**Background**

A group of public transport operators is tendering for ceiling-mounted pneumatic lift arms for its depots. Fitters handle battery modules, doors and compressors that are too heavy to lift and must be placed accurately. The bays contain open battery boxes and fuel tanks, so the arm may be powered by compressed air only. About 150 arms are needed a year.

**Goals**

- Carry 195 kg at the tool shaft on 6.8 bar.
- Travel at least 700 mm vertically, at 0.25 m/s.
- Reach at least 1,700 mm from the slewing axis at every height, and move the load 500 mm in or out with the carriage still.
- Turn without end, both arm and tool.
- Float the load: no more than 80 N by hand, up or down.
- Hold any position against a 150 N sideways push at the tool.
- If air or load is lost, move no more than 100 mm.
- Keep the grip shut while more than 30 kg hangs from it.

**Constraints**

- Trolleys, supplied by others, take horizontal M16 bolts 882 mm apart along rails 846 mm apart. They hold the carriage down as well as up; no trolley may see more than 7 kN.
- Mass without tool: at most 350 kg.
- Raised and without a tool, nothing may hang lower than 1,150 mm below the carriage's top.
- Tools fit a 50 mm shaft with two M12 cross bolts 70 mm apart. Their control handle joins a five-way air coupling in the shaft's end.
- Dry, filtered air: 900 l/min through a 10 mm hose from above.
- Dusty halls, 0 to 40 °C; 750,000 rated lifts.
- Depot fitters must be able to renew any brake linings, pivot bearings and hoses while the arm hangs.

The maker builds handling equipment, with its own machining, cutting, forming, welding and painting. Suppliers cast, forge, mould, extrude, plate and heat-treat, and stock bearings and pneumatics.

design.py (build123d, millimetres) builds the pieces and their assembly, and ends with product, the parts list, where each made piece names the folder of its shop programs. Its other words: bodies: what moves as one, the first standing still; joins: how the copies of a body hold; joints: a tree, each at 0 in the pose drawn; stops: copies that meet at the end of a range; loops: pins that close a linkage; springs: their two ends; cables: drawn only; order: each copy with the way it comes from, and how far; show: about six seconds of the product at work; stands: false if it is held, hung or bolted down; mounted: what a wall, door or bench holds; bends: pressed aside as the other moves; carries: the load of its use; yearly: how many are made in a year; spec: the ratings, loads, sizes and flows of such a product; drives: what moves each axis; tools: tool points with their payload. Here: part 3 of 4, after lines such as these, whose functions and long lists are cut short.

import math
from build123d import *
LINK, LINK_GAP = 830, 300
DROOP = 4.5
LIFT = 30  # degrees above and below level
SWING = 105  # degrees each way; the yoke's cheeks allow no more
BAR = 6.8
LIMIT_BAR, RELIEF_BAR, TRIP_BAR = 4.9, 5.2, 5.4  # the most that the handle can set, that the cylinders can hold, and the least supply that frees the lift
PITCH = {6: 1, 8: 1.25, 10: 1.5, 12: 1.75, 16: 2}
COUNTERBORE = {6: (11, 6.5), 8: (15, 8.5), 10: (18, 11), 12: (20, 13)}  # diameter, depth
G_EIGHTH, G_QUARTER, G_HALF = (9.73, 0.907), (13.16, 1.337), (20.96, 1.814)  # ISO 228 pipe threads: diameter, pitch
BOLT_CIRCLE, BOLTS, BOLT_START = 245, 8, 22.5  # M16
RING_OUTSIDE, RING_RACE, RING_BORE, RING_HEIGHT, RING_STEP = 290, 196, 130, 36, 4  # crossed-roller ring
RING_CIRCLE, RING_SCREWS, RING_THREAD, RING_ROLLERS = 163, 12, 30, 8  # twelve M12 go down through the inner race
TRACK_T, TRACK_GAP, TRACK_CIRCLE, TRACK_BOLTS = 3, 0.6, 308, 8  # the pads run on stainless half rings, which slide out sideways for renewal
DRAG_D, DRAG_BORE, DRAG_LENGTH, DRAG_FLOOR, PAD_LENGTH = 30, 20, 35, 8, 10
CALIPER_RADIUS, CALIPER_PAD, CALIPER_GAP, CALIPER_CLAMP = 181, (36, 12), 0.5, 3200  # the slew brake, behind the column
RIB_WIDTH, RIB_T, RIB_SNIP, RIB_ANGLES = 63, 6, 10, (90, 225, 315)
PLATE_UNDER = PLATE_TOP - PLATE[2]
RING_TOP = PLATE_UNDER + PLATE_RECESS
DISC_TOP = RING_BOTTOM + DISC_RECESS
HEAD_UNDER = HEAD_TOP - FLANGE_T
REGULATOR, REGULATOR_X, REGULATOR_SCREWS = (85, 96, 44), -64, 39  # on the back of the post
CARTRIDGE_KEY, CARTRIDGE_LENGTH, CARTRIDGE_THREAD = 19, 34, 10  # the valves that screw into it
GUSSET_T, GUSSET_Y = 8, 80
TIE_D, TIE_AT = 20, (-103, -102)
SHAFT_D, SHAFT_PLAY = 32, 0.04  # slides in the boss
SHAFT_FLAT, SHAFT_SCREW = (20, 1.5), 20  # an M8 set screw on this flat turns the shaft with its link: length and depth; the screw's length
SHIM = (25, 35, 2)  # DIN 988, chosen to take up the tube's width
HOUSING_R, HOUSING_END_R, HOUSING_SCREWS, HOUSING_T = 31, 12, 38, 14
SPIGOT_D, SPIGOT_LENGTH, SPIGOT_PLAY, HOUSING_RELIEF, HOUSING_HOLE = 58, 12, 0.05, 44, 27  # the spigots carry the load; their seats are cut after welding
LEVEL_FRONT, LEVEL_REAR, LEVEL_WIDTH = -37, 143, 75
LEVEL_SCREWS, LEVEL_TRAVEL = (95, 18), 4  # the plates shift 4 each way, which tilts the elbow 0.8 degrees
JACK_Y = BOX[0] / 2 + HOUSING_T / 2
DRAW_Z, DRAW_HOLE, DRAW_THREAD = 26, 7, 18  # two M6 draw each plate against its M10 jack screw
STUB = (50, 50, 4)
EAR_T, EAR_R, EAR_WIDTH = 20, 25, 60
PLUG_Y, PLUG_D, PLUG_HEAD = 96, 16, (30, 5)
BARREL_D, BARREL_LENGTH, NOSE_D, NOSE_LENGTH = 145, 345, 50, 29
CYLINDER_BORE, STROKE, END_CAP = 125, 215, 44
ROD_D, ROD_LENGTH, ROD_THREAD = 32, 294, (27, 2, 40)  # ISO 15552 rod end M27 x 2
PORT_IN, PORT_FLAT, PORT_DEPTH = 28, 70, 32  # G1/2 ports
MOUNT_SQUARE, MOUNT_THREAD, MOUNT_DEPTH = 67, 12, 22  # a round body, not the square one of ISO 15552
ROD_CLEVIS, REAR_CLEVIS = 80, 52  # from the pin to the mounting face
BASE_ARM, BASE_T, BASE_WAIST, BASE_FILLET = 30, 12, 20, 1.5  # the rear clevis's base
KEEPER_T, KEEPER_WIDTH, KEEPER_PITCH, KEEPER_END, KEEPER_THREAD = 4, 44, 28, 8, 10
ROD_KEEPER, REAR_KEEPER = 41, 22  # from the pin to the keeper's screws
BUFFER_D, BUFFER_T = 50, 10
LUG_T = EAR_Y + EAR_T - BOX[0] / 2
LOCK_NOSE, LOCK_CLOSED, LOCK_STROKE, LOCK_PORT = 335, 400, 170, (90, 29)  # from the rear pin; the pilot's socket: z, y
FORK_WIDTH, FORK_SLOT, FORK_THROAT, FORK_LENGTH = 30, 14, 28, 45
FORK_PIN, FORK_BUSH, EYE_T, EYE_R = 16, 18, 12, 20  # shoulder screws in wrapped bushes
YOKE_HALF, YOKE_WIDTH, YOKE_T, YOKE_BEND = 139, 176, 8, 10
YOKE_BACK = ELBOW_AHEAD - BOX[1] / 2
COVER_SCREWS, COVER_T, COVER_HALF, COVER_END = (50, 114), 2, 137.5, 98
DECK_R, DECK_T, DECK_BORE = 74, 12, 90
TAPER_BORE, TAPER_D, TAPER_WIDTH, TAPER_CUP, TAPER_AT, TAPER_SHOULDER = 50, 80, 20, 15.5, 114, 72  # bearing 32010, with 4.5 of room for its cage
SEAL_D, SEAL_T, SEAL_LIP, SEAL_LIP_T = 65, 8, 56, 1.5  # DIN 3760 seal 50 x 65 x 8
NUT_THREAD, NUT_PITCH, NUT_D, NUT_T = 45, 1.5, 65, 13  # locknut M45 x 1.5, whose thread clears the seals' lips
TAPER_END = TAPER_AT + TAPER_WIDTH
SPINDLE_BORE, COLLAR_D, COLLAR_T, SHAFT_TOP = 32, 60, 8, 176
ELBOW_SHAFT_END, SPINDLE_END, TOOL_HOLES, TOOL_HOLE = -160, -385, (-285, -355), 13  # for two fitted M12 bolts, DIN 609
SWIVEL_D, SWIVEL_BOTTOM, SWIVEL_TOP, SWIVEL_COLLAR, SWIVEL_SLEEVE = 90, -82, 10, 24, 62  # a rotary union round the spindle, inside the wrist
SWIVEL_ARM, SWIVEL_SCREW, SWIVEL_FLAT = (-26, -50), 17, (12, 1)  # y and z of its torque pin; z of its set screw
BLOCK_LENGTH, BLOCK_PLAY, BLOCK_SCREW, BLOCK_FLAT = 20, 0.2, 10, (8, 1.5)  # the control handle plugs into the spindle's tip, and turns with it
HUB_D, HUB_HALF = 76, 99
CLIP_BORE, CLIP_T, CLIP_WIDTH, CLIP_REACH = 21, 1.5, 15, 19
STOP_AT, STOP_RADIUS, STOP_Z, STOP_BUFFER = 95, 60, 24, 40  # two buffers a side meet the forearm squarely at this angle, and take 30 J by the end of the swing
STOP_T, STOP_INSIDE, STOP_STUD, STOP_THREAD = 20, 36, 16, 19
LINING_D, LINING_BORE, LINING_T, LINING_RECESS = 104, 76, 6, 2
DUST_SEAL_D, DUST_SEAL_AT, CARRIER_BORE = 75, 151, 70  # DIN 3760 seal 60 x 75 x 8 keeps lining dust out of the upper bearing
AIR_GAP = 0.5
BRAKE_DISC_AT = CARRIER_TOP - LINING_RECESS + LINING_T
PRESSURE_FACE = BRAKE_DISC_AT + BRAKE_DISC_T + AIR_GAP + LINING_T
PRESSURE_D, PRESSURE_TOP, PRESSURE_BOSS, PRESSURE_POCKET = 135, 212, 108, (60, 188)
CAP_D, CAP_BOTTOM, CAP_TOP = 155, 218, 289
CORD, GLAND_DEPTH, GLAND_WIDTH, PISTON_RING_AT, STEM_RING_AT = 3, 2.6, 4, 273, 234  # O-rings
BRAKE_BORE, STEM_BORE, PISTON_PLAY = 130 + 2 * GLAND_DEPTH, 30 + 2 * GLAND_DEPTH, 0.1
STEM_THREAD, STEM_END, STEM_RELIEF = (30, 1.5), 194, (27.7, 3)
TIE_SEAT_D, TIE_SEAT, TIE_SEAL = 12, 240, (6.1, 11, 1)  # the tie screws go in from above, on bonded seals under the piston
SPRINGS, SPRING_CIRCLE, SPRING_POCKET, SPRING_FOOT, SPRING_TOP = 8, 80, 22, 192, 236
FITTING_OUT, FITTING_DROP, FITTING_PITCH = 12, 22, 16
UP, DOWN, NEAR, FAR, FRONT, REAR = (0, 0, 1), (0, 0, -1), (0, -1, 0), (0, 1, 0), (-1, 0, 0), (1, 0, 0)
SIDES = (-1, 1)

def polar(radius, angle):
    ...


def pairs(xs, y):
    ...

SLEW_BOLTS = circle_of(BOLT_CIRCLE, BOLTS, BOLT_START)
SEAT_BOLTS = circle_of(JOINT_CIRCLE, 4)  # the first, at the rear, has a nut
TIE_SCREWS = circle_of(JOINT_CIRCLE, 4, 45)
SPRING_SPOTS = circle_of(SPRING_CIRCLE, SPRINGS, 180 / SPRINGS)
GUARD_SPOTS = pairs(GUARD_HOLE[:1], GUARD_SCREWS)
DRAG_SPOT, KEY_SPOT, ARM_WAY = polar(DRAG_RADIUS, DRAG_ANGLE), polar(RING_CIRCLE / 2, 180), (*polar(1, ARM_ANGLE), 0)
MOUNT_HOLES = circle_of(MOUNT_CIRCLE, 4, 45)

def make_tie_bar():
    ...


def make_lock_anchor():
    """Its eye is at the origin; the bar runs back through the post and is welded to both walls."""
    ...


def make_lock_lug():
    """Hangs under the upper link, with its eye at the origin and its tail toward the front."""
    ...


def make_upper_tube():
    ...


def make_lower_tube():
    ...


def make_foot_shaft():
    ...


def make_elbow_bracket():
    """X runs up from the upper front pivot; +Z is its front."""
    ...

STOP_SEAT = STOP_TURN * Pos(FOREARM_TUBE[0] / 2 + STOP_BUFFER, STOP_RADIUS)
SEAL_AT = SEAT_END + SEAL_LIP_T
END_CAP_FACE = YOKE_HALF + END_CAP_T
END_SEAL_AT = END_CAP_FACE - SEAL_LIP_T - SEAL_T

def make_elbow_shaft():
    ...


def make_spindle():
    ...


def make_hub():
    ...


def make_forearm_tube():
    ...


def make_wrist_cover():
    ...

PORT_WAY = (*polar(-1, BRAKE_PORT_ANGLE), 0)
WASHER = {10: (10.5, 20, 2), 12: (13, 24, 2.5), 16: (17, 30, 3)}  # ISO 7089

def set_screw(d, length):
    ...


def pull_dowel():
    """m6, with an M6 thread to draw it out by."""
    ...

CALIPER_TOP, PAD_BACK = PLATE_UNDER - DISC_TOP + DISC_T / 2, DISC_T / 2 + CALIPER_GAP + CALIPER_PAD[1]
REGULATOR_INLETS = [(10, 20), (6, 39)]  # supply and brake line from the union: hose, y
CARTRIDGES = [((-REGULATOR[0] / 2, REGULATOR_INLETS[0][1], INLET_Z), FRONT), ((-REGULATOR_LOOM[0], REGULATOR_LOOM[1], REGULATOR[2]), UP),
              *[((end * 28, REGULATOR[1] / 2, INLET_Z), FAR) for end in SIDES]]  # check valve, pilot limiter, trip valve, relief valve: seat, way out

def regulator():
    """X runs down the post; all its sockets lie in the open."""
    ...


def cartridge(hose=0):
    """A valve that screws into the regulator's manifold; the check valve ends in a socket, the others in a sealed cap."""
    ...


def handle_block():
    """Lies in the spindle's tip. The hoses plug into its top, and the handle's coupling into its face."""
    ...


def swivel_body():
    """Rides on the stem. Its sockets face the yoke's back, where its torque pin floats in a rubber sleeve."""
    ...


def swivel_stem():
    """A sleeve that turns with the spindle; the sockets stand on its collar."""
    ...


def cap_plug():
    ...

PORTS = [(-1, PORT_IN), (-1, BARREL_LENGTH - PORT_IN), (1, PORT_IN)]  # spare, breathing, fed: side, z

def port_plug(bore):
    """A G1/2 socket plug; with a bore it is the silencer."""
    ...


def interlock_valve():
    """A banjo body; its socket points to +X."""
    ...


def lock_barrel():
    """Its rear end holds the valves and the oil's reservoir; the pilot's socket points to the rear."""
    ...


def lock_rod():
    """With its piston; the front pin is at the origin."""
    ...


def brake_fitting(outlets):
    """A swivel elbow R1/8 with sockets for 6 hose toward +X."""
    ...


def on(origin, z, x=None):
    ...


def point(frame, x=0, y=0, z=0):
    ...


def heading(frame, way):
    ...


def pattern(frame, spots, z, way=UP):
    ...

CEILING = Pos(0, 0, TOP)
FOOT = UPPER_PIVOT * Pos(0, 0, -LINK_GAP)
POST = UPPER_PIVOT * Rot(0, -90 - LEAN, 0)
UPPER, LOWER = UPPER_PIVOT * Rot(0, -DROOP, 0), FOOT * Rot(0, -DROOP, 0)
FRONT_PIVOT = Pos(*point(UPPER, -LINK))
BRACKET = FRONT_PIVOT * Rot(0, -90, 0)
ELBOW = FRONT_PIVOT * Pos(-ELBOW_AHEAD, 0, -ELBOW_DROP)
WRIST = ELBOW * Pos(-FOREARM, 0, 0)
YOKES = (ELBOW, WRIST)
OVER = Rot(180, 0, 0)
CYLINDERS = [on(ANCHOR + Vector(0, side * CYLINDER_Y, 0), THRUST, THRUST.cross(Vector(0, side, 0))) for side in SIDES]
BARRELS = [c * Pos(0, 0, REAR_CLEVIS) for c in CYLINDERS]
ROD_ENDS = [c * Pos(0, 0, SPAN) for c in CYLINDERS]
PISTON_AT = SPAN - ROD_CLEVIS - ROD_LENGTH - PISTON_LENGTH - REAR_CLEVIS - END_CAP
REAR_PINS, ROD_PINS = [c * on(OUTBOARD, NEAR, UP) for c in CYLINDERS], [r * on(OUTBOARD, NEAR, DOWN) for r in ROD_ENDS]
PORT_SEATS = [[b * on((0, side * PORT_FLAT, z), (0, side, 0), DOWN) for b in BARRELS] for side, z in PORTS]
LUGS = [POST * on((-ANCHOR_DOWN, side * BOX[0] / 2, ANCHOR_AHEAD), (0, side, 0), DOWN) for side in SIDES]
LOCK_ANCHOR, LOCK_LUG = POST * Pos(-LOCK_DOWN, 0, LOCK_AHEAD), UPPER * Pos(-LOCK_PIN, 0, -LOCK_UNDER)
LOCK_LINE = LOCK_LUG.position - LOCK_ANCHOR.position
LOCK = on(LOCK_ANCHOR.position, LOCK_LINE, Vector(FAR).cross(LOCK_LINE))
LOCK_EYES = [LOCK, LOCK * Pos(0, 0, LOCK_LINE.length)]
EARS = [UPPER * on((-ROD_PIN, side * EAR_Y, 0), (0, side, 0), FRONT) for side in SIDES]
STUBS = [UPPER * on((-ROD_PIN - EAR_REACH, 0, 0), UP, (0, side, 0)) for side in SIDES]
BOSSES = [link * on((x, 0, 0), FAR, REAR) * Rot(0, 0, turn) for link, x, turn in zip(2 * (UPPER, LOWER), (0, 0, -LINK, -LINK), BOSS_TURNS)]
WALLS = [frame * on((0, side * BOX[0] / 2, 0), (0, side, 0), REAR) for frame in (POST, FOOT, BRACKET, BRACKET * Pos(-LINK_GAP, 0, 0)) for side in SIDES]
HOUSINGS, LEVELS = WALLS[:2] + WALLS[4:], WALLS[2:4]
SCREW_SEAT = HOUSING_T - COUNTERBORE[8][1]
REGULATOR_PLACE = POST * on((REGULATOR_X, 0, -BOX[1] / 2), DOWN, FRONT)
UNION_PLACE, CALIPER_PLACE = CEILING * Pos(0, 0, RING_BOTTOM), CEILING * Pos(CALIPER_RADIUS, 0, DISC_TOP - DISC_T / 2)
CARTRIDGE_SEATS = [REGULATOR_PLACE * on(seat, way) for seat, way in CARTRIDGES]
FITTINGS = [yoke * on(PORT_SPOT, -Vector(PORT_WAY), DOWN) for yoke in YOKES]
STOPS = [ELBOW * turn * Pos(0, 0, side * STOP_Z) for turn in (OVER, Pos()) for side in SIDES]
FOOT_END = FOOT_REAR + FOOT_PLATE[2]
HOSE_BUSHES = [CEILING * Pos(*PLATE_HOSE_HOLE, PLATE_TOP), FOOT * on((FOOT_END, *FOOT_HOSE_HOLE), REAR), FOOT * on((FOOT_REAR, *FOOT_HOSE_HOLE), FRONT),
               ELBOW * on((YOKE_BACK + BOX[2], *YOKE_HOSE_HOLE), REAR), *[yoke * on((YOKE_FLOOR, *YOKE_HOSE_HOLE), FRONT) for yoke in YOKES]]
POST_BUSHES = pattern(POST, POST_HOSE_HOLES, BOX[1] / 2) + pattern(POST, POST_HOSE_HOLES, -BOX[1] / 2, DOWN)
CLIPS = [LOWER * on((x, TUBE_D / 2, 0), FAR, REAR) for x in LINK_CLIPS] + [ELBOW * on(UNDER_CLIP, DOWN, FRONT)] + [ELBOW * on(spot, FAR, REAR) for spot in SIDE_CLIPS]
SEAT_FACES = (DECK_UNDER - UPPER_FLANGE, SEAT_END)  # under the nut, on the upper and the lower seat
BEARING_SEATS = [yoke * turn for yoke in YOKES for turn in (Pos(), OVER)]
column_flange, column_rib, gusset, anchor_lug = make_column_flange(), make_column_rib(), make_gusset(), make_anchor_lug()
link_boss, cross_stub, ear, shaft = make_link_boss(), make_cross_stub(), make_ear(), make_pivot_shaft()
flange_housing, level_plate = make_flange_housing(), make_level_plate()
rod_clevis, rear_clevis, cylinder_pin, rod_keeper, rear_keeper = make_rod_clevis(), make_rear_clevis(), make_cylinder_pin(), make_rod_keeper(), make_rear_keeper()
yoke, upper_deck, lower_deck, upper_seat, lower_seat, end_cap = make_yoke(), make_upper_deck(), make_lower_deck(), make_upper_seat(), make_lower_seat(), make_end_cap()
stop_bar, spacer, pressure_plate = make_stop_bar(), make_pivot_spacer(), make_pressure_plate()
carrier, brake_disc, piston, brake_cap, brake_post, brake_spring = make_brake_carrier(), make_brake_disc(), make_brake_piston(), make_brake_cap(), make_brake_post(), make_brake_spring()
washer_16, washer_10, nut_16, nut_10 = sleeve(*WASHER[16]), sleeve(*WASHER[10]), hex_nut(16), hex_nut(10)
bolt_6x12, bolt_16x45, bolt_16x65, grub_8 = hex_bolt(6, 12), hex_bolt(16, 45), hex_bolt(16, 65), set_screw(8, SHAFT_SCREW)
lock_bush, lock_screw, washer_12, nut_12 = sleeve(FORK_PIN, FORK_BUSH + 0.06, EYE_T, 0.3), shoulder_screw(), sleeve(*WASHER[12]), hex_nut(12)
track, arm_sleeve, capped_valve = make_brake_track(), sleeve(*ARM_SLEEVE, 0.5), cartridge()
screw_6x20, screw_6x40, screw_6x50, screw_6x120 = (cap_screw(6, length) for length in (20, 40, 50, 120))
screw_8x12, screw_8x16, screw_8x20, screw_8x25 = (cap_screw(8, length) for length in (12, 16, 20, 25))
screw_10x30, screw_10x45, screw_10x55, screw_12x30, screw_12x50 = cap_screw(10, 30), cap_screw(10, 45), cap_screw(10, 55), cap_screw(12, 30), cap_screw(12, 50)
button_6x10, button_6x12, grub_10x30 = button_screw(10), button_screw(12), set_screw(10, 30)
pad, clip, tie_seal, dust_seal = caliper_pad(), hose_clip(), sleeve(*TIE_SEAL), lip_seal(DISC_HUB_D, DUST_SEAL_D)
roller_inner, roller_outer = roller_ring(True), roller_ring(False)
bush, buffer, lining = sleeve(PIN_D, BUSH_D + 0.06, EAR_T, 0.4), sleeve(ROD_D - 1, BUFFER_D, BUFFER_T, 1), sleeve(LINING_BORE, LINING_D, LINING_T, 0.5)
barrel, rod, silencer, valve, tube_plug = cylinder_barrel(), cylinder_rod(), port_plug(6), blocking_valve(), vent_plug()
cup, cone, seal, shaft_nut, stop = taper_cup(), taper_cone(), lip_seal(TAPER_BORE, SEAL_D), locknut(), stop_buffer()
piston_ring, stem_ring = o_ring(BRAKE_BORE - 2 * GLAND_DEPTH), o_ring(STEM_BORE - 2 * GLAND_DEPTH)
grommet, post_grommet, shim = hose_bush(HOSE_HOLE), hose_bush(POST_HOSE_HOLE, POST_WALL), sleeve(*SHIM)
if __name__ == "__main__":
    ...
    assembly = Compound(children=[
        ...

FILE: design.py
        *[CEILING * on((0, y, HEAD_UNDER), NEAR, REAR) * gusset for y in (-GUSSET_Y, GUSSET_Y + GUSSET_T)],  # Gusset
        CEILING * on((TIE_AT[0], 0, HEAD_UNDER + TIE_AT[1]), FAR) * make_tie_bar(),  # Tie bar-1
        *[place * anchor_lug for place in LUGS],  # Anchor lug
        LOCK_ANCHOR * make_lock_anchor(),  # Lock anchor-1
        REGULATOR_PLACE * regulator(),  # Regulator-1
        *[place * screw_6x50 for place in pattern(REGULATOR_PLACE, pairs([0], REGULATOR_SCREWS), REGULATOR[2])],  # Regulator screw
        CARTRIDGE_SEATS[0] * cartridge(REGULATOR_INLETS[0][0]),  # Check valve-1
        CARTRIDGE_SEATS[1] * capped_valve,  # Pilot limiter-1
        CARTRIDGE_SEATS[2] * capped_valve,  # Trip valve-1
        CARTRIDGE_SEATS[3] * capped_valve,  # Relief valve-1
        *[place * post_grommet for place in POST_BUSHES],  # Post grommet
        UPPER * make_upper_tube(),  # Upper tube-1
        LOWER * make_lower_tube(),  # Lower tube-1
        *[place * link_boss for place in BOSSES],  # Link boss
        *[place * turn * spacer for place in BOSSES for turn in (OVER, Pos())],  # Pivot spacer
        *[place * cross_stub for place in STUBS],  # Cross stub
        *[place * Pos(PLUG_Y, 0, STUB[1] / 2) * tube_plug for place in STUBS],  # Vent plug
        *[place * ear for place in EARS],  # Ear
        LOCK_LUG * on((0, EYE_T / 2, 0), NEAR, REAR) * make_lock_lug(),  # Lock lug-1
        *[place * bush for place in [lug * Pos(0, 0, LUG_T - EAR_T) for lug in LUGS] + EARS],  # Bush
        *[BOSSES[k] * shaft for k in (0, 2, 3)],  # Pivot shaft
        BOSSES[1] * make_foot_shaft(),  # Foot shaft-1
        *[place * on((SHAFT_D / 2 - SHAFT_FLAT[1] + SHAFT_SCREW, 0, 0), REAR) * grub_8 for place in BOSSES],  # Shaft screw
        *[place * flange_housing for place in HOUSINGS],  # Flange housing
        *[place * level_plate for place in LEVELS],  # Level plate
        *[place * Pos(0, 0, -SPIGOT_LENGTH) * roller_inner for place in WALLS],  # Pivot inner ring
        *[place * Pos(0, 0, -SPIGOT_LENGTH) * roller_outer for place in WALLS],  # Pivot outer ring
        *[place * Pos(0, 0, -SPIGOT_LENGTH - SHIM[2]) * shim for place in WALLS],  # Pivot shim
        *[place * Pos(end * HOUSING_SCREWS, 0, SCREW_SEAT) * screw_8x12 for place in HOUSINGS for end in SIDES],  # Housing screw
        *[place * Pos(LEVEL_SCREWS[0], side * LEVEL_SCREWS[1], SCREW_SEAT) * screw_8x12 for place in LEVELS for side in SIDES],  # Level screw
        *[FOOT * on((LEVEL_REAR + 30, side * JACK_Y, 0), REAR) * grub_10x30 for side in SIDES],  # Jack screw
        *[FOOT * on((FOOT_END, y, z), REAR) * screw_6x40 for y, z in pairs((-JACK_Y, JACK_Y), DRAW_Z)],  # Draw screw
        *[place * barrel for place in BARRELS],  # Cylinder barrel
        *[place * Pos(0, 0, -ROD_CLEVIS) * rod for place in ROD_ENDS],  # Cylinder rod
        PORT_SEATS[0][0] * port_plug(0),  # Port plug-1
        PORT_SEATS[0][1] * interlock_valve(),  # Interlock valve-1
        *[place * silencer for place in PORT_SEATS[1]],  # Silencer
        *[place * valve for place in PORT_SEATS[2]],  # Blocking valve
        *[place * rear_clevis for place in CYLINDERS],  # Rear clevis
        *[place * screw_12x30 for c in CYLINDERS for place in pattern(c, MOUNT_HOLES, REAR_CLEVIS - BASE_T, DOWN)],  # Clevis screw
        *[place * rod_clevis for place in ROD_ENDS],  # Rod clevis
        *[place * Pos(0, 0, -ROD_CLEVIS - BUFFER_T) * buffer for place in ROD_ENDS],  # Rod buffer
        *[place * cylinder_pin for place in REAR_PINS + ROD_PINS],  # Cylinder pin
        *[place * rear_keeper for place in REAR_PINS],  # Rear keeper
        *[place * rod_keeper for place in ROD_PINS],  # Rod keeper
        *[place * Pos(reach, side * KEEPER_PITCH / 2, KEEPER_T) * button_6x12 for pins, reach in ((REAR_PINS, REAR_KEEPER), (ROD_PINS, ROD_KEEPER)) for place in pins for side in SIDES],  # Keeper screw
        LOCK_EYES[0] * lock_barrel(),  # Lock barrel-1
        LOCK_EYES[1] * lock_rod(),  # Lock rod-1
        *[place * on((0, -EYE_T / 2, 0), FAR) * lock_bush for place in LOCK_EYES],  # Lock bush
        *[place * on((0, FORK_WIDTH / 2, 0), FAR) * lock_screw for place in LOCK_EYES],  # Lock screw
        *[place * on((0, -FORK_WIDTH / 2, 0), NEAR) * washer_12 for place in LOCK_EYES],  # Lock washer
        *[place * on((0, -FORK_WIDTH / 2 - WASHER[12][2], 0), NEAR) * nut_12 for place in LOCK_EYES],  # Lock nut
        BRACKET * make_elbow_bracket(),  # Elbow bracket-1
        *[place * yoke for place in YOKES],  # Yoke
        *[place * Pos(0, 0, YOKE_HALF - DECK_T) * upper_deck for place in YOKES],  # Upper deck
        *[place * OVER * Pos(0, 0, YOKE_HALF - DECK_T) * lower_deck for place in YOKES],  # Lower deck
        *[place * upper_seat for place in YOKES],  # Upper seat
        *[place * OVER * lower_seat for place in YOKES],  # Lower seat
        *[place * screw_10x30 for seat in BEARING_SEATS for place in pattern(seat, SEAT_BOLTS[1:], YOKE_HALF)],  # Seat screw
        *[seat * Pos(*SEAT_BOLTS[0], YOKE_HALF) * screw_10x45 for seat in BEARING_SEATS[::2]],  # Upper seat bolt
        *[seat * Pos(*SEAT_BOLTS[0], YOKE_HALF) * screw_10x55 for seat in BEARING_SEATS[1::2]],  # Lower seat bolt
        *[seat * on((*SEAT_BOLTS[0], z), DOWN) * washer_10 for seat, z in zip(BEARING_SEATS, 2 * SEAT_FACES)],  # Seat washer
        *[seat * on((*SEAT_BOLTS[0], z - WASHER[10][2]), DOWN) * nut_10 for seat, z in zip(BEARING_SEATS, 2 * SEAT_FACES)],  # Seat nut
        *[place * Pos(0, 0, TAPER_AT) * cup for place in BEARING_SEATS],  # Taper cup
        *[place * Pos(0, 0, TAPER_AT) * cone for place in BEARING_SEATS],  # Taper cone
        *[place * Pos(0, 0, z) * seal for place in YOKES for z in (SEAL_AT, -SEAL_AT - SEAL_T)],  # Seal
        *[place * Pos(0, 0, -END_SEAL_AT - SEAL_T) * seal for place in YOKES],  # Seal
        *[place * OVER * end_cap for place in YOKES],  # End cap
        *[place * screw_6x20 for y in YOKES for place in pattern(y, TIE_SCREWS, COUNTERBORE[6][1] - END_CAP_FACE, DOWN)],  # End cap screw
        ELBOW * make_elbow_shaft(),  # Elbow shaft-1
        WRIST * make_spindle(),  # Spindle-1
        *[place * Pos(0, 0, TAPER_END) * shaft_nut for place in YOKES],  # Locknut
        ELBOW * make_hub(),  # Hub-1
        ELBOW * on((0, HUB_D / 2, 0), FAR) * pull_dowel(),  # Hub pin-1
        ELBOW * make_forearm_tube(),  # Forearm tube-1
        *[place * stop_bar for place in STOPS],  # Stop bar
        *[place * STOP_SEAT * on((0, 0, 0), FRONT) * stop for place in STOPS],  # Stop buffer
        WRIST * Pos(0, 0, SPINDLE_END) * handle_block(),  # Handle block-1
        WRIST * on((0, SPINDLE_BORE / 2 - BLOCK_FLAT[1] + 10, SPINDLE_END + BLOCK_SCREW), FAR) * set_screw(6, 10),  # Block screw-1
        *[place * clip for place in CLIPS],  # Hose clip
        *[place * Pos(0, 0, CLIP_T) * button_6x10 for place in CLIPS],  # Clip screw
        WRIST * make_wrist_cover(),  # Wrist cover-1
        *[WRIST * on((COVER_SCREWS[0], side * (YOKE_WIDTH / 2 + COVER_T), end * COVER_SCREWS[1]), (0, side, 0)) * button_6x10 for side in SIDES for end in SIDES],  # Cover screw
        *[place * carrier for place in YOKES],  # Brake carrier
        *[place * screw_8x16 for y in YOKES for place in pattern(y, GUARD_SPOTS, YOKE_HALF, DOWN)],  # Guard screw
        *[place * on((0, 0, DUST_SEAL_AT + SEAL_T), DOWN) * dust_seal for place in YOKES],  # Dust seal
        *[place * Pos(0, 0, z - LINING_T) * lining for place in YOKES for z in (BRAKE_DISC_AT, PRESSURE_FACE)],  # Lining
        *[place * brake_disc for place in YOKES],  # Brake disc
        *[place * pressure_plate for place in YOKES],  # Pressure plate
        *[place * piston for place in YOKES],  # Brake piston
        *[place * Pos(0, 0, PISTON_RING_AT) * piston_ring for place in YOKES],  # Piston ring
        *[place * Pos(0, 0, STEM_RING_AT) * stem_ring for place in YOKES],  # Stem ring
        *[place * brake_cap for place in YOKES],  # Brake cap
        *[place * brake_post for y in YOKES for place in pattern(y, TIE_SCREWS, 0)],  # Brake post
        *[place * brake_spring for y in YOKES for place in pattern(y, SPRING_SPOTS, SPRING_FOOT)],  # Brake spring
        *[place * tie_seal for y in YOKES for place in pattern(y, TIE_SCREWS, TIE_SEAT)],  # Tie seal
        *[place * screw_6x120 for y in YOKES for place in pattern(y, TIE_SCREWS, TIE_SEAT + TIE_SEAL[2])],  # Tie screw
        WRIST * Pos(0, 0, CAP_TOP) * cap_plug(),  # Cap plug-1
        WRIST * swivel_body(),  # Swivel body-1
        WRIST * swivel_stem(),  # Swivel stem-1
        WRIST * on((YOKE_BACK, *SWIVEL_ARM), FRONT) * arm_sleeve,  # Arm sleeve-2
        WRIST * on((0, TAPER_BORE / 2 - SWIVEL_FLAT[1] + 20, SWIVEL_SCREW), FAR) * set_screw(6, 20),  # Swivel screw-1
        FITTINGS[0] * brake_fitting((-FITTING_PITCH / 2, FITTING_PITCH / 2)),  # Twin fitting-1
        FITTINGS[1] * brake_fitting((0,)),  # Brake fitting-1
        *[place * grommet for place in HOSE_BUSHES],  # Hose bush
    ])


# ================================================================ the product
ORANGE, WHITE, GREY, BLACK = "#ff9400 paint", "#f7f7f5 paint", "#8c8c8e aluminium", "#2e3032 paint"
BRIGHT, BLACKENED, BLACK_ANODISED, RUBBER = "zinc steel", "blackened steel", "#2e3032 aluminium", "black rubber"
S355, S235, C45, ALLOY, ALUMINIUM = "structural steel S355", "mild steel S235", "steel C45", "alloy steel 42CrMo4", "aluminium 6061-T6"


def made(material, finish, *names, **more):
    return {name: {"folder": name.lower().replace(" ", "_"), "material": material, "finish": finish, **more} for name in names}


def bought(what, finish, *names, **more):
    return {name: {"bought": what, "finish": finish, **more} for name in names}


def thread(male, d, pitch, start, end):
    return {"male": male, "d": d, "pitch": pitch, "from": list(start), "to": list(end)}


def tapped(spots, d, z0, z1):
    return [thread(False, d, PITCH[d], (x, y, z0), (x, y, z1)) for x, y in spots]


def copies(name, *numbers):
    return [f"{name}-{n}" for n in numbers]


def run(name, first, last):
    return copies(name, *range(first, last + 1))


def share(name, each, k):
    """The copies that belong to the k-th of several like units."""
    return run(name, each * (k - 1) + 1, each * k)


def joined(how, piece, *others):
    return [[piece, other, how] for other in others]


def put(names, way=None, travel=100):
    names = [names] if isinstance(names, str) else names
    return {"put": names, "from": list(way), "travel": travel} if way else {"put": names}


def slide_in(names, *moves):
    """moves: (way, distance), from the piece's place outward."""
    return {"put": [names] if isinstance(names, str) else names, "path": [[round(v * distance, 3) for v in way] for way, distance in moves]}


def group(name, *steps):
    return {"group": name, "steps": list(steps)}


CYLINDER = (f"round-body air cylinder {CYLINDER_BORE} bore x {STROKE} stroke, low friction, cushioned, 10 bar; "
            f"{BARREL_D} outside, four M{MOUNT_THREAD} on a {MOUNT_SQUARE} square in each end cap")
SLEWING_RING = "crossed-roller slewing ring bearing 130 x 290 x 40, sealed"
UNION = "rotary union, 2 air passages, 10 bar"
CALIPER = "disc brake caliper with spring-applied air cylinder, 3.2 kN, released at 4.5 bar"
SWIVEL = "through-bore rotary union, 50 bore, 5 air passages, ball bearings, 10 bar"
LIFT_LOCK = f"hydraulic lock strut with fork ends, 20 kN both ways x {LOCK_STROKE} stroke; locks without pilot air, and above 100 mm/s"
ROLLER = "sealed spherical roller bearing BS2-2205-2RS, 25 x 52 x 23"
TAPER = "tapered roller bearing 32010 X, 50 x 80 x 20"
CARTRIDGE = dict(material="brass", grams=60, threads=[thread(True, *G_QUARTER, (0, 0, 0), (0, 0, -CARTRIDGE_THREAD))])

pieces = {
    **made(S355, ORANGE, "Side tube", "Crush sleeve", "Cross tube", "Inner tube", "Carriage plate", "Column tube", "Column flange", "Column rib"),
    **made(S355, ORANGE, "Head plate", "Post", "Foot", "Foot plate", "Gusset", "Tie bar", "Anchor lug", "Upper tube", "Lower tube", "Link boss", "Cross stub", "Ear"),
    **made(S355, ORANGE, "Elbow bracket", "Upper deck", "Lower deck", "Stop bar", "Hub", "Forearm tube"),
    **made(S235, ORANGE, "Yoke"),
    **made("aluminium 5052-H32", ORANGE, "Wrist cover"),
    **made(ALUMINIUM, GREY, "Slew disc"),
    **made(ALUMINIUM, WHITE, "Brake cap"),
    **made(ALUMINIUM, WHITE, "Brake piston", threads=[thread(True, *STEM_THREAD, (0, 0, STEM_END), (0, 0, CAP_BOTTOM - STEM_RELIEF[1]))]),
    **made(ALUMINIUM, WHITE, "Pressure plate", threads=[thread(False, *STEM_THREAD, (0, 0, CAP_BOTTOM), (0, 0, PRESSURE_POCKET[1]))]),
    **made(ALUMINIUM, "aluminium", "Upper seat", "End cap"),
    **made(ALUMINIUM, BLACK_ANODISED, "Lower seat", "Brake carrier"),
    **made(C45, BLACKENED, "Flange housing", "Level plate", "Rod clevis", "Rear clevis", "Brake post", "Drag sleeve"),
    **made(S235, BLACKENED, "Rod keeper", "Rear keeper"),
    **made(ALUMINIUM, BLACK_ANODISED, "Pivot spacer"),
    **made("stainless steel 420", "stainless steel", "Brake disc"),
    **made(ALLOY, BRIGHT, "Pivot shaft", "Foot shaft", "Cylinder pin", "Elbow shaft", "Spindle"),
    **made("acetal (POM)", "white plastic", "Drag pad"),
    **made("spring steel", BLACKENED, "Drag spring", "Brake spring"),
    **made(S355, ORANGE, "Lock anchor", "Lock lug"),
    **made("stainless steel 420", "#8c8c8e stainless steel", "Brake track"),
    **bought(SLEWING_RING, "steel", "Slew outer ring", material="steel", grams=9400, threads=tapped(SLEW_BOLTS, 16, 0, RING_HEIGHT)),
    **bought(SLEWING_RING, "steel", "Slew inner ring", material="steel", grams=4150),
    **bought(UNION, "aluminium", "Union rotor", material="aluminium", grams=220),
    **bought(UNION, BLACKENED, "Union stator", material="steel", grams=560),
    **bought(CALIPER, BLACK, "Caliper", material="aluminium", grams=1700),
    **bought(CALIPER, "#1c1c1c plastic", "Caliper pad", material="bakelite", grams=30),
    **bought("piloted precision air regulator G3/8, high relief, on a push-in manifold, 10 bar", BLACK, "Regulator", material="aluminium", grams=850,
             threads=[thread(False, *G_QUARTER, seat, Vector(seat) - Vector(way) * (CARTRIDGE_THREAD + 3)) for seat, way in CARTRIDGES]),
    **bought("non-return valve G1/4, push-in 10, 10 bar", "brass", "Check valve", **CARTRIDGE),
    **bought(f"air pressure reducing cartridge G1/4, sealed at {LIMIT_BAR} bar", "brass", "Pilot limiter", **CARTRIDGE),
    **bought(f"3/2 air sequence cartridge G1/4, sealed; vents its line below {TRIP_BAR} bar", "brass", "Trip valve", **CARTRIDGE),
    **bought(f"air safety valve G1/4, sealed at {RELIEF_BAR} bar, 1200 l/min", "brass", "Relief valve", **CARTRIDGE),
    **bought("2/2 air threshold valve G1/2, push-in 6; vents its line while the port is above 1 to 4 bar, as set", BLACK, "Interlock valve", material="aluminium", grams=80,
             threads=[thread(True, *G_HALF, (0, 0, 0), (0, 0, -12))]),
    **bought("multiple air coupling insert, 5 push-in passages, 10 bar; only the supply seals when unplugged, the other four vent", BLACK, "Handle block", material="aluminium", grams=40),
    **bought(SWIVEL, BLACK_ANODISED, "Swivel body", material="aluminium", grams=900),
    **bought(SWIVEL, "aluminium", "Swivel stem", material="aluminium", grams=520, threads=[thread(False, 6, PITCH[6], (0, SWIVEL_D / 2 + 1, SWIVEL_SCREW), (0, TAPER_BORE / 2, SWIVEL_SCREW))]),
    **bought("flush plastic plug G1/2", "#f7f7f5 plastic", "Cap plug", material="PA6", grams=5, threads=[thread(True, *G_HALF, (0, 0, 0), (0, 0, -12))]),
    **bought(LIFT_LOCK, ORANGE, "Lock barrel", material="steel", grams=1900),
    **bought(LIFT_LOCK, BLACKENED, "Lock rod", material="steel", grams=750),
    **bought("wrapped plain bush ISO 3547, 16 x 18 x 12, PTFE-lined", "bronze", "Lock bush", material="steel", grams=5),
    **bought("shoulder screw ISO 7379 16 x 30, M12", BLACKENED, "Lock screw", material="steel", grams=100, threads=[thread(True, 12, PITCH[12], (0, 0, -FORK_WIDTH), (0, 0, -FORK_WIDTH - 18))]),
    **bought(CYLINDER, "#f1f3fa paint", "Cylinder barrel", material="aluminium", grams=6500,
             threads=tapped(MOUNT_HOLES, MOUNT_THREAD, 0, MOUNT_DEPTH) + tapped(MOUNT_HOLES, MOUNT_THREAD, BARREL_LENGTH, BARREL_LENGTH - MOUNT_DEPTH)
             + [thread(False, *G_HALF, (0, side * PORT_FLAT, z), (0, side * (PORT_FLAT - PORT_DEPTH), z)) for side, z in PORTS]),
    **bought(CYLINDER, BRIGHT, "Cylinder rod", material="steel", grams=3100, threads=[thread(True, *ROD_THREAD[:2], (0, 0, 0), (0, 0, ROD_THREAD[2]))]),
    **bought("socket plug G1/2 with seal", BLACKENED, "Port plug", material="steel", grams=35, threads=[thread(True, *G_HALF, (0, 0, 0), (0, 0, -12))]),
    **bought("flush air silencer G1/2", BLACKENED, "Silencer", material="steel", grams=28, threads=[thread(True, *G_HALF, (0, 0, 0), (0, 0, -12))]),
    **bought("2/2 blocking valve G1/2, air-piloted, normally shut both ways, with manual vent, push-in 10, 10 bar", BLACK, "Blocking valve", material="aluminium", grams=140,
             threads=[thread(True, *G_HALF, (0, 0, 0), (0, 0, -12))]),
    **bought("push-in twin elbow R1/8 for 6 hose", "black plastic", "Twin fitting", material="brass", grams=24, threads=[thread(True, *G_EIGHTH, (0, 0, 0.5), (0, 0, -7.5))]),
    **bought("push-in elbow R1/8 for 6 hose", "black plastic", "Brake fitting", material="brass", grams=15, threads=[thread(True, *G_EIGHTH, (0, 0, 0.5), (0, 0, -7.5))]),
    **bought(ROLLER, "steel", "Pivot inner ring", material="steel", grams=130),
    **bought(ROLLER, "steel", "Pivot outer ring", material="steel", grams=110),
    **bought("support ring DIN 988 S 25 x 35 x 2", "steel", "Pivot shim", material="steel", grams=7),
    **bought(TAPER, "steel", "Taper cup", material="steel", grams=130),
    **bought(TAPER, "steel", "Taper cone", material="steel", grams=240),
    **bought("shaft seal DIN 3760 A 50 x 65 x 8", RUBBER, "Seal", material="rubber NBR", grams=16),
    **bought("shaft seal DIN 3760 A 60 x 75 x 8", RUBBER, "Dust seal", material="rubber NBR", grams=19),
    **bought("self-locking bearing nut KMK 9, M45 x 1.5", "steel", "Locknut", material="steel", grams=160, threads=[thread(False, NUT_THREAD, NUT_PITCH, (0, 0, 0), (0, 0, NUT_T))]),
    **bought("pull dowel ISO 8735 12 m6 x 70", "steel", "Hub pin", material="steel", grams=59),
    **bought("oiled bronze bush ISO 2795, 25 x 30 s7 x 20", "bronze", "Bush", material="sintered bronze", grams=30),
    **bought("moulded friction lining ring 104 x 76 x 6", "#1c1c1c plastic", "Lining", material="bakelite", grams=47),
    **bought("polyurethane buffer ring 31 x 50 x 10", RUBBER, "Rod buffer", material="TPU", grams=14),
    **bought("polyurethane buffer 40 x 40, 80 Shore A, on a steel base with M8 x 16 stud", "#c06a08 rubber", "Stop buffer", material="TPU", grams=90,
             threads=[thread(True, 8, PITCH[8], (0, 0, 0), (0, 0, -STOP_STUD))]),
    **bought("P-clip 21 x 15 for M6", BLACKENED, "Hose clip", material="steel", grams=16),
    **bought("bonded seal M6, 11 x 1, steel with an NBR lip", BRIGHT, "Tie seal", material="steel", grams=0.5),
    **bought("rubber sleeve 14 x 14 for a 10 pin", RUBBER, "Arm sleeve", material="rubber EPDM", grams=1.4),
    **bought("rubber blanking plug for a 16 hole", RUBBER, "Vent plug", material="rubber EPDM", grams=5),
    **bought("rubber grommet for a 26 hole", RUBBER, "Hose bush", material="rubber EPDM", grams=2),
    **bought("rubber grommet for a 44 hole", RUBBER, "Post grommet", material="rubber EPDM", grams=4),
    **bought(f"ORING {BRAKE_BORE - 2 * GLAND_DEPTH:g}x{CORD}", RUBBER, "Piston ring", material="rubber NBR"),
    **bought(f"ORING {STEM_BORE - 2 * GLAND_DEPTH:g}x{CORD}", RUBBER, "Stem ring", material="rubber NBR"),
    **bought("ISO7089 M16", BRIGHT, "Ring washer", "Column washer", "Head washer"),
    **bought("ISO7089 M12", BLACKENED, "Lock washer"),
    **bought("ISO7089 M10", BRIGHT, "Seat washer"),
    **bought("ISO4017 M16x45", BRIGHT, "Ring bolt", "Column bolt"),
    **bought("ISO4017 M16x65", BRIGHT, "Head bolt"),
    **bought("ISO4017 M6x12", BRIGHT, "Track bolt"),
    **bought("ISO4032 M16", BRIGHT, "Head nut"),
    **bought("ISO4032 M12", BLACKENED, "Lock nut"),
    **bought("ISO4032 M10", BRIGHT, "Seat nut"),
    **bought("ISO4762 M12x50", BLACKENED, "Disc screw"),
    **bought("ISO4762 M12x30", BLACKENED, "Clevis screw"),
    **bought("ISO4762 M10x55", BRIGHT, "Lower seat bolt"),
    **bought("ISO4762 M10x45", BRIGHT, "Upper seat bolt"),
    **bought("ISO4762 M10x30", BLACKENED, "Seat screw"),
    **bought("ISO4762 M8x25", BLACKENED, "Drag screw"),
    **bought("ISO4762 M8x20", BLACKENED, "Caliper screw"),
    **bought("ISO4762 M8x16", BRIGHT, "Guard screw"),
    **bought("ISO4762 M8x12", BLACKENED, "Housing screw", "Level screw"),
    **bought("ISO4762 M6x120", BLACKENED, "Tie screw"),
    **bought("ISO4762 M6x50", BLACKENED, "Regulator screw"),
    **bought("ISO4762 M6x40", BLACKENED, "Draw screw"),
    **bought("ISO4762 M6x20", BRIGHT, "End cap screw"),
    **bought("ISO4762 M6x20", BLACKENED, "Union screw"),
    **bought("ISO7380 M6x12", BRIGHT, "Keeper screw"),
    **bought("ISO7380 M6x10", BLACKENED, "Cover screw", "Clip screw"),
    **bought("ISO4026 M10x30", BLACKENED, "Jack screw"),
    **bought(f"ISO4026 M8x{SHAFT_SCREW}", BLACKENED, "Shaft screw"),
    **bought("ISO4026 M6x20", BLACKENED, "Swivel screw"),
    **bought("ISO4026 M6x10", BRIGHT, "Block screw"),
}

CYLINDER_NAMES, JOINT_NAMES, JOINT_SHAFTS = ("near", "far"), ("elbow", "spindle"), ("Elbow shaft-1", "Spindle-1")
CARTRIDGE_NAMES = ["Check valve-1", "Pilot limiter-1", "Trip valve-1", "Relief valve-1"]
SPARE_PORTS = ("Port plug-1", "Interlock valve-1")

PIVOT_SHAFTS = ["Pivot shaft-1", "Foot shaft-1", "Pivot shaft-2", "Pivot shaft-3"]
PIVOT_HOUSINGS = run("Flange housing", 1, 2) + run("Level plate", 1, 2) + run("Flange housing", 3, 6)
PIVOT_SCREWS = [share("Housing screw", 2, k) for k in (1, 2)] + [share("Level screw", 2, k) for k in (1, 2)] + [share("Housing screw", 2, k) for k in range(3, 7)]


def yoke_parts(k):
    """What stands still with the k-th yoke."""
    single = ("Yoke", "Upper deck", "Lower deck", "Upper seat", "Lower seat", "Upper seat bolt", "Lower seat bolt", "End cap", "Brake carrier", "Dust seal", "Brake cap")
    several = {"Seat screw": 6, "Seat washer": 2, "Seat nut": 2, "Taper cup": 2, "Seal": 2, "End cap screw": 4, "Guard screw": 2, "Brake post": 4, "Brake spring": SPRINGS, "Tie seal": 4, "Tie screw": 4}
    return [f"{name}-{k}" for name in single] + [c for name, each in several.items() for c in share(name, each, k)] + [f"Seal-{4 + k}", f"Lining-{2 * k - 1}"]


def shaft_parts(k):
    return [JOINT_SHAFTS[k - 1], f"Locknut-{k}", f"Brake disc-{k}", *share("Taper cone", 2, k)]


def link_parts(*pivots):
    return [c for k in pivots for c in (f"Link boss-{k}", PIVOT_SHAFTS[k - 1], f"Shaft screw-{k}", *share("Pivot spacer", 2, k), *share("Pivot inner ring", 2, k), *share("Pivot shim", 2, k))]


bodies = {
    "carriage": run("Side tube", 1, 2),
    "head": ["Slew inner ring-1", "Slew disc-1", *run("Disc screw", 1, RING_SCREWS), *run("Brake track", 1, 4), *run("Track bolt", 1, 2 * TRACK_BOLTS), "Union rotor-1", *run("Union screw", 1, 4),
             "Column tube-1", *run("Column flange", 1, 2), *run("Column rib", 1, 3), *run("Column washer", 1, BOLTS), *run("Column bolt", 1, BOLTS),
             *run("Head washer", 1, 2 * BOLTS), *run("Head bolt", 1, BOLTS), *run("Head nut", 1, BOLTS),
             "Head plate-1", "Post-1", "Foot-1", "Foot plate-1", *run("Gusset", 1, 2), "Tie bar-1", *run("Anchor lug", 1, 2), *run("Bush", 1, 2),
             "Lock anchor-1", "Lock bush-1", "Regulator-1", *CARTRIDGE_NAMES, *run("Regulator screw", 1, 2), *run("Post grommet", 1, 4), *run("Draw screw", 1, 4),
             *PIVOT_HOUSINGS[:4], *run("Pivot outer ring", 1, 4), *sum(PIVOT_SCREWS[:4], []), *run("Jack screw", 1, 2), *run("Hose bush", 2, 3)],
    "upper link": ["Upper tube-1", *link_parts(1, 3), *run("Cross stub", 1, 2), *run("Vent plug", 1, 2), *run("Ear", 1, 2), *run("Bush", 3, 4), "Lock lug-1", "Lock bush-2"],
    "lower link": ["Lower tube-1", *link_parts(2, 4), *run("Hose clip", 1, 3), *run("Clip screw", 1, 3)],
    "elbow bracket": ["Elbow bracket-1", *PIVOT_HOUSINGS[4:], *run("Pivot outer ring", 5, 8), *sum(PIVOT_SCREWS[4:], []), *yoke_parts(1),
                      *run("Stop bar", 1, 4), *run("Stop buffer", 1, 4), "Twin fitting-1", *run("Hose bush", 4, 5)],
    "forearm": ["Hub-1", "Forearm tube-1", "Hub pin-1", *shaft_parts(1), *yoke_parts(2), "Wrist cover-1", *run("Cover screw", 1, 4), "Brake fitting-1",
                "Swivel body-1", "Arm sleeve-2", "Hose bush-6", *run("Hose clip", 4, 6), *run("Clip screw", 4, 6)],
    "spindle": [*shaft_parts(2), "Swivel stem-1", "Swivel screw-1", "Handle block-1", "Block screw-1"],
    "lock barrel": ["Lock barrel-1", "Lock screw-1", "Lock washer-1", "Lock nut-1"],
    "lock rod": ["Lock rod-1", "Lock screw-2", "Lock washer-2", "Lock nut-2"],
    "upper pad": ["Caliper pad-1"],
    "lower pad": ["Caliper pad-2"],
}
for k in (1, 2):
    bodies[f"{CYLINDER_NAMES[k - 1]} barrel"] = [f"{name}-{k}" for name in ("Cylinder barrel", "Silencer", "Blocking valve", "Rear clevis", "Cylinder pin", "Rear keeper")] + [SPARE_PORTS[k - 1]] + share("Clevis screw", 4, k) + share("Keeper screw", 2, k)
    bodies[f"{CYLINDER_NAMES[k - 1]} rod"] = [f"{name}-{k}" for name in ("Cylinder rod", "Rod clevis", "Rod buffer", "Rod keeper")] + [f"Cylinder pin-{k + 2}"] + share("Keeper screw", 2, k + 2)
    bodies[f"{JOINT_NAMES[k - 1]} piston"] = [f"{name}-{k}" for name in ("Brake piston", "Pressure plate", "Piston ring", "Stem ring")] + [f"Lining-{2 * k}"]
bodies["spindle piston"].append("Cap plug-1")

# All welds are MAG fillets, but the copes of link tubes and cross stubs, both ends of column tube and forearm tube, and the carriage's T-joints
# are bevelled and welded through, and their toes ground. So are both ends of each gusset, where the bead runs round the plate's edge.
# The linings are bonded with phenolic adhesive. The pivot shafts and splines go in with anti-fretting paste; screws, stems and rod ends with medium thread locker.
joins = [
    *joined("weld", "Column tube-1", *run("Column flange", 1, 2), *run("Column rib", 1, 3)),
    *joined("weld", "Post-1", "Head plate-1", "Foot-1", *run("Gusset", 1, 2), *run("Anchor lug", 1, 2), "Lock anchor-1"),
    *joined("weld", "Foot-1", "Foot plate-1"),
    *joined("weld", "Upper tube-1", *copies("Link boss", 1, 3), *run("Cross stub", 1, 2), "Lock lug-1"),
    *joined("weld", "Lower tube-1", *copies("Link boss", 2, 4)),
    *joined("weld", "Yoke-1", "Elbow bracket-1", *run("Stop bar", 1, 4)),
    *joined("weld", "Forearm tube-1", "Hub-1", "Yoke-2"),
    *joined("press", "Hub pin-1", "Hub-1", "Elbow shaft-1"),
    *joined("press", "Arm sleeve-1", "Union stator-1", "Carriage plate-1"),
    *joined("press", "Arm sleeve-2", "Swivel body-1", "Yoke-2"),
    *joined("press", "Lock bush-1", "Lock anchor-1"),
    *joined("press", "Lock bush-2", "Lock lug-1"),
]
for k in (1, 2):
    joins += joined("weld", f"Side tube-{k}", *run("Cross tube", 1, 2), *share("Crush sleeve", 2, k))
    joins += joined("weld", f"Inner tube-{k}", *run("Cross tube", 1, 2))
    joins += joined("weld", "Carriage plate-1", f"Cross tube-{k}", f"Inner tube-{k}")
    joins += joined("weld", f"Column flange-{k}", *run("Column rib", 1, 3))
    joins += joined("weld", f"Gusset-{k}", "Head plate-1", "Tie bar-1")
    joins += joined("weld", f"Cross stub-{k}", f"Ear-{k}")
    joins += joined("weld", f"Yoke-{k}", f"Upper deck-{k}", f"Lower deck-{k}")
    joins += joined("press", f"Bush-{k}", f"Anchor lug-{k}") + joined("press", f"Bush-{k + 2}", f"Ear-{k}")
    joins += joined("press", f"Vent plug-{k}", f"Cross stub-{k}") + joined("press", f"Rod buffer-{k}", f"Cylinder rod-{k}")
    joins += joined("press", f"Upper seat-{k}", f"Taper cup-{2 * k - 1}", f"Seal-{2 * k - 1}") + joined("press", f"Lower seat-{k}", f"Taper cup-{2 * k}", f"Seal-{2 * k}")
    joins += joined("press", f"End cap-{k}", f"Seal-{4 + k}") + joined("press", f"Brake carrier-{k}", f"Dust seal-{k}")
    joins += joined("glue", f"Brake carrier-{k}", f"Lining-{2 * k - 1}") + joined("glue", f"Pressure plate-{k}", f"Lining-{2 * k}")
for n, wall in enumerate(("Carriage plate-1", "Foot plate-1", "Foot plate-1", "Elbow bracket-1", "Yoke-1", "Yoke-2"), 1):
    joins += joined("press", f"Hose bush-{n}", wall)
joins += joined("press", "Post-1", *run("Post grommet", 1, 4))
for n, housing in enumerate(PIVOT_HOUSINGS):
    joins += joined("press", housing, f"Pivot outer ring-{n + 1}")

LIFT_RANGE = [DROOP - LIFT, DROOP + LIFT]
joints = [
    {"name": "slew", "type": "hinge", "on": "carriage", "moves": "head", "at": point(CEILING, z=RING_TOP - RING_HEIGHT / 2), "axis": UP, "holds_by": ["Drag pad-1", "Brake track-1"]},
    {"name": "lift", "type": "hinge", "on": "head", "moves": "upper link", "at": point(UPPER), "axis": FAR, "range": LIFT_RANGE},
    {"name": "lower pivot", "type": "hinge", "on": "head", "moves": "lower link", "at": point(LOWER), "axis": FAR},
    {"name": "front pivot", "type": "hinge", "on": "upper link", "moves": "elbow bracket", "at": point(FRONT_PIVOT), "axis": FAR},
    {"name": "elbow", "type": "hinge", "on": "elbow bracket", "moves": "forearm", "at": point(ELBOW), "axis": UP, "range": [-SWING, SWING]},
    {"name": "spindle", "type": "hinge", "on": "forearm", "moves": "spindle", "at": point(WRIST), "axis": UP},
]
loops = [{"between": ["lower link", "elbow bracket"], "at": point(LOWER, -LINK), "axis": FAR}]
stops = [{"joint": "elbow", "at": -side * STOP_AT, "between": ["Forearm tube-1", f"Stop buffer-{2 * k}"]} for k, side in zip((1, 2), SIDES)]
bends = [[buffer, "Forearm tube-1"] for buffer in run("Stop buffer", 1, 4)]
stops += [{"joint": "lift", "at": at, "between": [rod, "Cylinder barrel-1"]} for at, rod in zip(LIFT_RANGE, ("Rod buffer-1", "Cylinder rod-1"))]
springs = [{"copy": "Drag spring-1", "from": ["carriage", point(CEILING, *DRAG_SPOT, PLATE_UNDER - DRAG_FLOOR)], "to": ["carriage", point(CEILING, *DRAG_SPOT, DISC_TOP + PAD_LENGTH)]}]
for name, cylinder, rod_end in zip(CYLINDER_NAMES, CYLINDERS, ROD_ENDS):
    joints += [
        {"name": f"{name} anchor", "type": "hinge", "on": "head", "moves": f"{name} barrel", "at": point(cylinder), "axis": FAR},
        {"name": f"{name} stroke", "type": "slide", "on": f"{name} barrel", "moves": f"{name} rod", "at": point(cylinder, z=REAR_CLEVIS + BARREL_LENGTH), "axis": heading(cylinder, UP),
         "range": [round(-PISTON_AT, 1), round(STROKE - PISTON_AT, 1)]},
    ]
    loops.append({"between": [f"{name} rod", "upper link"], "at": point(rod_end), "axis": FAR})
LOCK_OUT = LOCK_LINE.length - LOCK_CLOSED
joints += [
    {"name": "lock anchor", "type": "hinge", "on": "head", "moves": "lock barrel", "at": point(LOCK), "axis": FAR},
    {"name": "lock stroke", "type": "slide", "on": "lock barrel", "moves": "lock rod", "at": point(LOCK, z=LOCK_NOSE), "axis": heading(LOCK, UP), "range": [round(-LOCK_OUT, 1), round(LOCK_STROKE - LOCK_OUT, 1)]},
]
loops.append({"between": ["lock rod", "upper link"], "at": point(LOCK_LUG), "axis": FAR})
for k, (name, holder, place) in enumerate(zip(JOINT_NAMES, ("elbow bracket", "forearm"), YOKES), 1):
    joints.append({"name": f"{name} brake", "type": "slide", "on": holder, "moves": f"{name} piston", "at": point(place, z=PISTON_RING_AT), "axis": DOWN, "range": [0, AIR_GAP]})
    stops += [{"joint": f"{name} brake", "at": 0, "between": [f"Pressure plate-{k}", f"Brake cap-{k}"]}, {"joint": f"{name} brake", "at": AIR_GAP, "between": [f"Lining-{2 * k}", f"Brake disc-{k}"]}]
    springs += [{"copy": spring, "from": [f"{name} piston", point(place, *spot, SPRING_FOOT)], "to": [holder, point(place, *spot, SPRING_TOP)]} for spring, spot in zip(share("Brake spring", SPRINGS, k), SPRING_SPOTS)]
PADS = ("upper pad", "lower pad")
for k, (name, way) in enumerate(zip(PADS, (DOWN, UP)), 1):
    joints.append({"name": name, "type": "slide", "on": "carriage", "moves": name, "at": point(CALIPER_PLACE, z=-way[2] * PAD_BACK), "axis": way, "range": [0, CALIPER_GAP]})
    stops += [{"joint": name, "at": at, "between": [f"Caliper pad-{k}", other]} for at, other in ((0, "Caliper-1"), (CALIPER_GAP, f"Brake track-{2 * k - 1}"))]

# Both cylinders lift, on one regulator: 12 kN at the limiter's pressure, on a lever that follows the load's from 183 to 211 and back.
# They push at the upper link's ears, and the rated load floats at 4.6 bar at every height. The limiter allows 110% of that load, the relief valve 120%.
# The lock is the lift's brake. On its lever of 116 to 153 it holds 3.2 to 4 kN at the tool, more than the arm and its load weigh together.
# Elbow and spindle brakes: the springs press with 5.4 kN, less 0.4 kN for the O-rings, and hold 175 N m; 4.6 bar lifts them off.
# The caliper holds the slew with 400 N m. Slew, elbow and spindle are turned by hand.
LIFT_PER_BAR = 2 * math.pi / 4 * CYLINDER_BORE**2 / 10 * 0.211
RELEASE = math.pi / 4 * (BRAKE_BORE**2 - STEM_BORE**2) * BAR / 10
drives = [{"joint": "lift", "by": ["Cylinder barrel-1", "Cylinder rod-1"], "rated": round(LIFT_PER_BAR * LIMIT_BAR, -1), "peak": round(LIFT_PER_BAR * RELIEF_BAR, -1), "speed": 25, "brake": True}]
drives += [{"joint": f"{name} brake", "by": [f"Brake cap-{k}", f"Brake piston-{k}"], "rated": round(RELEASE, -3), "peak": round(RELEASE, -3), "speed": 5} for k, name in enumerate(JOINT_NAMES, 1)]
drives += [{"joint": name, "by": ["Caliper-1", f"Caliper pad-{k}"], "rated": CALIPER_CLAMP, "peak": CALIPER_CLAMP, "speed": 5} for k, name in enumerate(PADS, 1)]


def pivot_steps(k):
    steps = [put(PIVOT_SHAFTS[k - 1], NEAR, 320)]
    for n, way in ((2 * k - 1, NEAR), (2 * k, FAR)):
        steps += [group(f"pivot bearing {n}", put(PIVOT_HOUSINGS[n - 1]), put([f"Pivot inner ring-{n}", f"Pivot outer ring-{n}"], [-v for v in way], 30)),
                  put(f"Pivot spacer-{n}", way, 140), put(f"Pivot shim-{n}", way, 100), put(f"@pivot bearing {n}", way, 100), put(PIVOT_SCREWS[n - 1], way, 40)]
    return steps + [put(f"Shaft screw-{k}", heading(BOSSES[k - 1], REAR), 70)]


def cylinder_steps(k):
    cylinder, out = CYLINDERS[k - 1], (NEAR, FAR)[k - 1]
    ahead, back = heading(cylinder, UP), heading(cylinder, DOWN)
    name = f"{CYLINDER_NAMES[k - 1]} cylinder"
    return [
        group(name, put([f"Cylinder barrel-{k}", f"Cylinder rod-{k}"]), put([SPARE_PORTS[k - 1], f"Silencer-{k}"], out, 30), put(f"Blocking valve-{k}", [-v for v in out], 30),
              put(f"Rear clevis-{k}", back, 30), put(share("Clevis screw", 4, k), back, 100), put(f"Rod buffer-{k}", ahead, 70), put(f"Rod clevis-{k}", ahead, 60)),
        slide_in(f"@{name}", (heading(Rot(0, 12, 0), DOWN), 62), (out, 300)),
        put(copies("Cylinder pin", k, k + 2), out, 70),
        slide_in(f"Rear keeper-{k}", (ahead, 6), (out, 100)),
        slide_in(f"Rod keeper-{k}", (back, 6), (out, 100)),
        put(share("Keeper screw", 2, k) + share("Keeper screw", 2, k + 2), out, 30),
    ]


def seat_steps(k):
    steps = []
    for seat, n, out, back in (("Upper", 2 * k - 1, UP, DOWN), ("Lower", 2 * k, DOWN, UP)):
        name = f"{seat.lower()} bearing {k}"
        steps += [group(name, put(f"{seat} seat-{k}"), put(f"Seal-{n}", out, 50), put([f"Taper cup-{n}", f"Taper cone-{n}"], out, 40)), slide_in(f"@{name}", (back, 12), (FRONT, 200)),
                  put([*share("Seat screw", 3, n), f"{seat} seat bolt-{k}"], out, 70), put(f"Seat washer-{n}", back, 30), put(f"Seat nut-{n}", back, 30)]
    return steps


def shaft_steps(k):
    """Each lip is entered from its back, but the end cap's, which goes on over a fitting sleeve."""
    return [
        put(JOINT_SHAFTS[k - 1], DOWN, 360), put(f"Locknut-{k}", UP, 60),
        group(f"end cap {k}", put(f"End cap-{k}"), put(f"Seal-{4 + k}", UP, 40)), put(f"@end cap {k}", DOWN, 280), put(share("End cap screw", 4, k), DOWN, 40),
        group(f"carrier {k}", put(f"Brake carrier-{k}"), put(f"Lining-{2 * k - 1}", UP, 30), put(f"Dust seal-{k}", UP, 40), put(share("Brake post", 4, k), UP, 30)), put(f"@carrier {k}", UP, 100),
        put(f"Brake disc-{k}", UP, 100),
        group(f"pressure plate {k}", put(f"Pressure plate-{k}"), put(f"Lining-{2 * k}", DOWN, 20)), put(f"@pressure plate {k}", UP, 100), put(share("Brake spring", SPRINGS, k), UP, 80),
        group(f"cap {k}", put(f"Brake cap-{k}"), put(("Twin fitting-1", "Brake fitting-1")[k - 1], [-v for v in PORT_WAY], 30)), put(f"@cap {k}", UP, 100),
        put(share("Tie seal", 4, k), UP, 60), put(share("Tie screw", 4, k), UP, 180),
        group(f"piston {k}", put(f"Brake piston-{k}"), put(f"Piston ring-{k}", UP, 30), put(f"Stem ring-{k}", DOWN, 50)), put(f"@piston {k}", UP, 110),
    ]


def clip_steps(way, *numbers):
    return [put(copies("Hose clip", *numbers), way, 30), put(copies("Clip screw", *numbers), way, 30)]


def between_flanges(way, *names):
    """Bolts and washers that reach the column from the side."""
    return [slide_in(f"{name}-{k}", (way, 80), ((*polar(1, BOLT_START + 360 / BOLTS * (k - 1)), 0), 120)) for name in names for k in range(1, BOLTS + 1)]


def yoke_steps(k):
    return [put(f"Yoke-{k}"), put(f"Upper deck-{k}", UP, 30), put(f"Lower deck-{k}", DOWN, 30)]


order = [
    put(run("Inner tube", 1, 2)), put("Cross tube-1", FRONT), put("Cross tube-2", REAR), put("Side tube-1", NEAR), put("Side tube-2", FAR),
    put(run("Crush sleeve", 1, 2), NEAR), put(run("Crush sleeve", 3, 4), FAR), put("Carriage plate-1", DOWN),
    put("Hose bush-1", UP), put("Drag sleeve-1", DOWN), put("Drag screw-1", UP), put("Drag spring-1", DOWN), put("Drag pad-1", DOWN),
    group("slew", put("Slew disc-1"), put(run("Brake track", 1, 2), UP, 20), put(run("Track bolt", 1, TRACK_BOLTS), UP, 30),
          put(run("Brake track", 3, 4), DOWN, 40), put(run("Track bolt", TRACK_BOLTS + 1, 2 * TRACK_BOLTS), DOWN, 30),
          put(["Slew inner ring-1", "Slew outer ring-1"], UP), put(run("Disc screw", 1, RING_SCREWS), UP)),
    put("@slew", DOWN), put(run("Ring washer", 1, BOLTS), UP), put(run("Ring bolt", 1, BOLTS), UP, 150),
    put(["Caliper-1", *run("Caliper pad", 1, 2)], REAR), put(run("Caliper screw", 1, 4), DOWN),
    group("column", put("Column tube-1"), put("Column flange-1", DOWN), put("Column flange-2", UP), *[put(f"Column rib-{k}", (*polar(1, a), 0)) for k, a in enumerate(RIB_ANGLES, 1)]),
    put("@column", DOWN, 150), *between_flanges(DOWN, "Column washer", "Column bolt"),
    group("head", put("Post-1"), put("Foot-1", DOWN), put("Foot plate-1", REAR), put("Head plate-1", UP), put("Anchor lug-1", NEAR), put("Anchor lug-2", FAR), put("Lock anchor-1", heading(POST, UP), 130),
          group("brace", put("Tie bar-1"), put("Gusset-1", NEAR), put("Gusset-2", FAR)), put("@brace", REAR, 400),
          put("Bush-1", NEAR, 40), put("Bush-2", FAR, 40), put("Lock bush-1", NEAR, 30), put("Hose bush-2", REAR, 20), put("Hose bush-3", FRONT, 240),
          put(run("Post grommet", 1, 2), heading(POST, UP), 20), put(run("Post grommet", 3, 4), heading(POST, DOWN), 20)),
    put("@head", DOWN), *between_flanges(UP, "Head washer", "Head bolt"), put(run("Head washer", BOLTS + 1, 2 * BOLTS), DOWN, 30), put(run("Head nut", 1, BOLTS), DOWN, 30),
    group("upper link", put("Upper tube-1"), put("Link boss-1", heading(UPPER, REAR)), put("Link boss-3", heading(UPPER, FRONT)), put("Cross stub-1", NEAR), put("Cross stub-2", FAR),
          put("Ear-1", NEAR), put("Ear-2", FAR), put("Lock lug-1", heading(UPPER, DOWN)), put("Bush-3", NEAR, 40), put("Bush-4", FAR, 40), put("Lock bush-2", NEAR, 30),
          put(run("Vent plug", 1, 2), heading(UPPER, UP), 30)),
    put("@upper link", heading(UPPER, FRONT), 200), *pivot_steps(1),
    group("lower link", put("Lower tube-1"), put("Link boss-2", heading(LOWER, REAR)), put("Link boss-4", heading(LOWER, FRONT)), *clip_steps(FAR, 1, 2, 3)),
    put("@lower link", heading(LOWER, FRONT), 200), *pivot_steps(2), put(run("Jack screw", 1, 2) + run("Draw screw", 1, 4), REAR, 50),
    group("elbow bracket", *yoke_steps(1), put(run("Stop bar", 1, 4), FRONT, 200), put("Elbow bracket-1", REAR), slide_in("Hose bush-4", (REAR, 20), (DOWN, 160)), put("Hose bush-5", FRONT, 200), *seat_steps(1)),
    put("@elbow bracket", FRONT, 150), *pivot_steps(3), *pivot_steps(4),
    slide_in(["Lock barrel-1", "Lock rod-1"], (heading(LOCK, FRONT), 50), (heading(LOCK, UP), 70), (NEAR, 200)),
    put(run("Lock screw", 1, 2), FAR, 60), put(run("Lock washer", 1, 2), NEAR, 30), put(run("Lock nut", 1, 2), NEAR, 30),
    *cylinder_steps(1), *cylinder_steps(2),
    group("regulator", put("Regulator-1"), *[put(name, heading(seat, UP), 20) for name, seat in zip(CARTRIDGE_NAMES, CARTRIDGE_SEATS)]),
    put("@regulator", heading(POST, DOWN), 60), put(run("Regulator screw", 1, 2), heading(POST, DOWN), 60),
    group("union", put(["Union rotor-1", "Union stator-1"]), put("Arm sleeve-1", ARM_WAY, 20)), put("@union", UP, 220), put(run("Union screw", 1, 4), UP, 160),
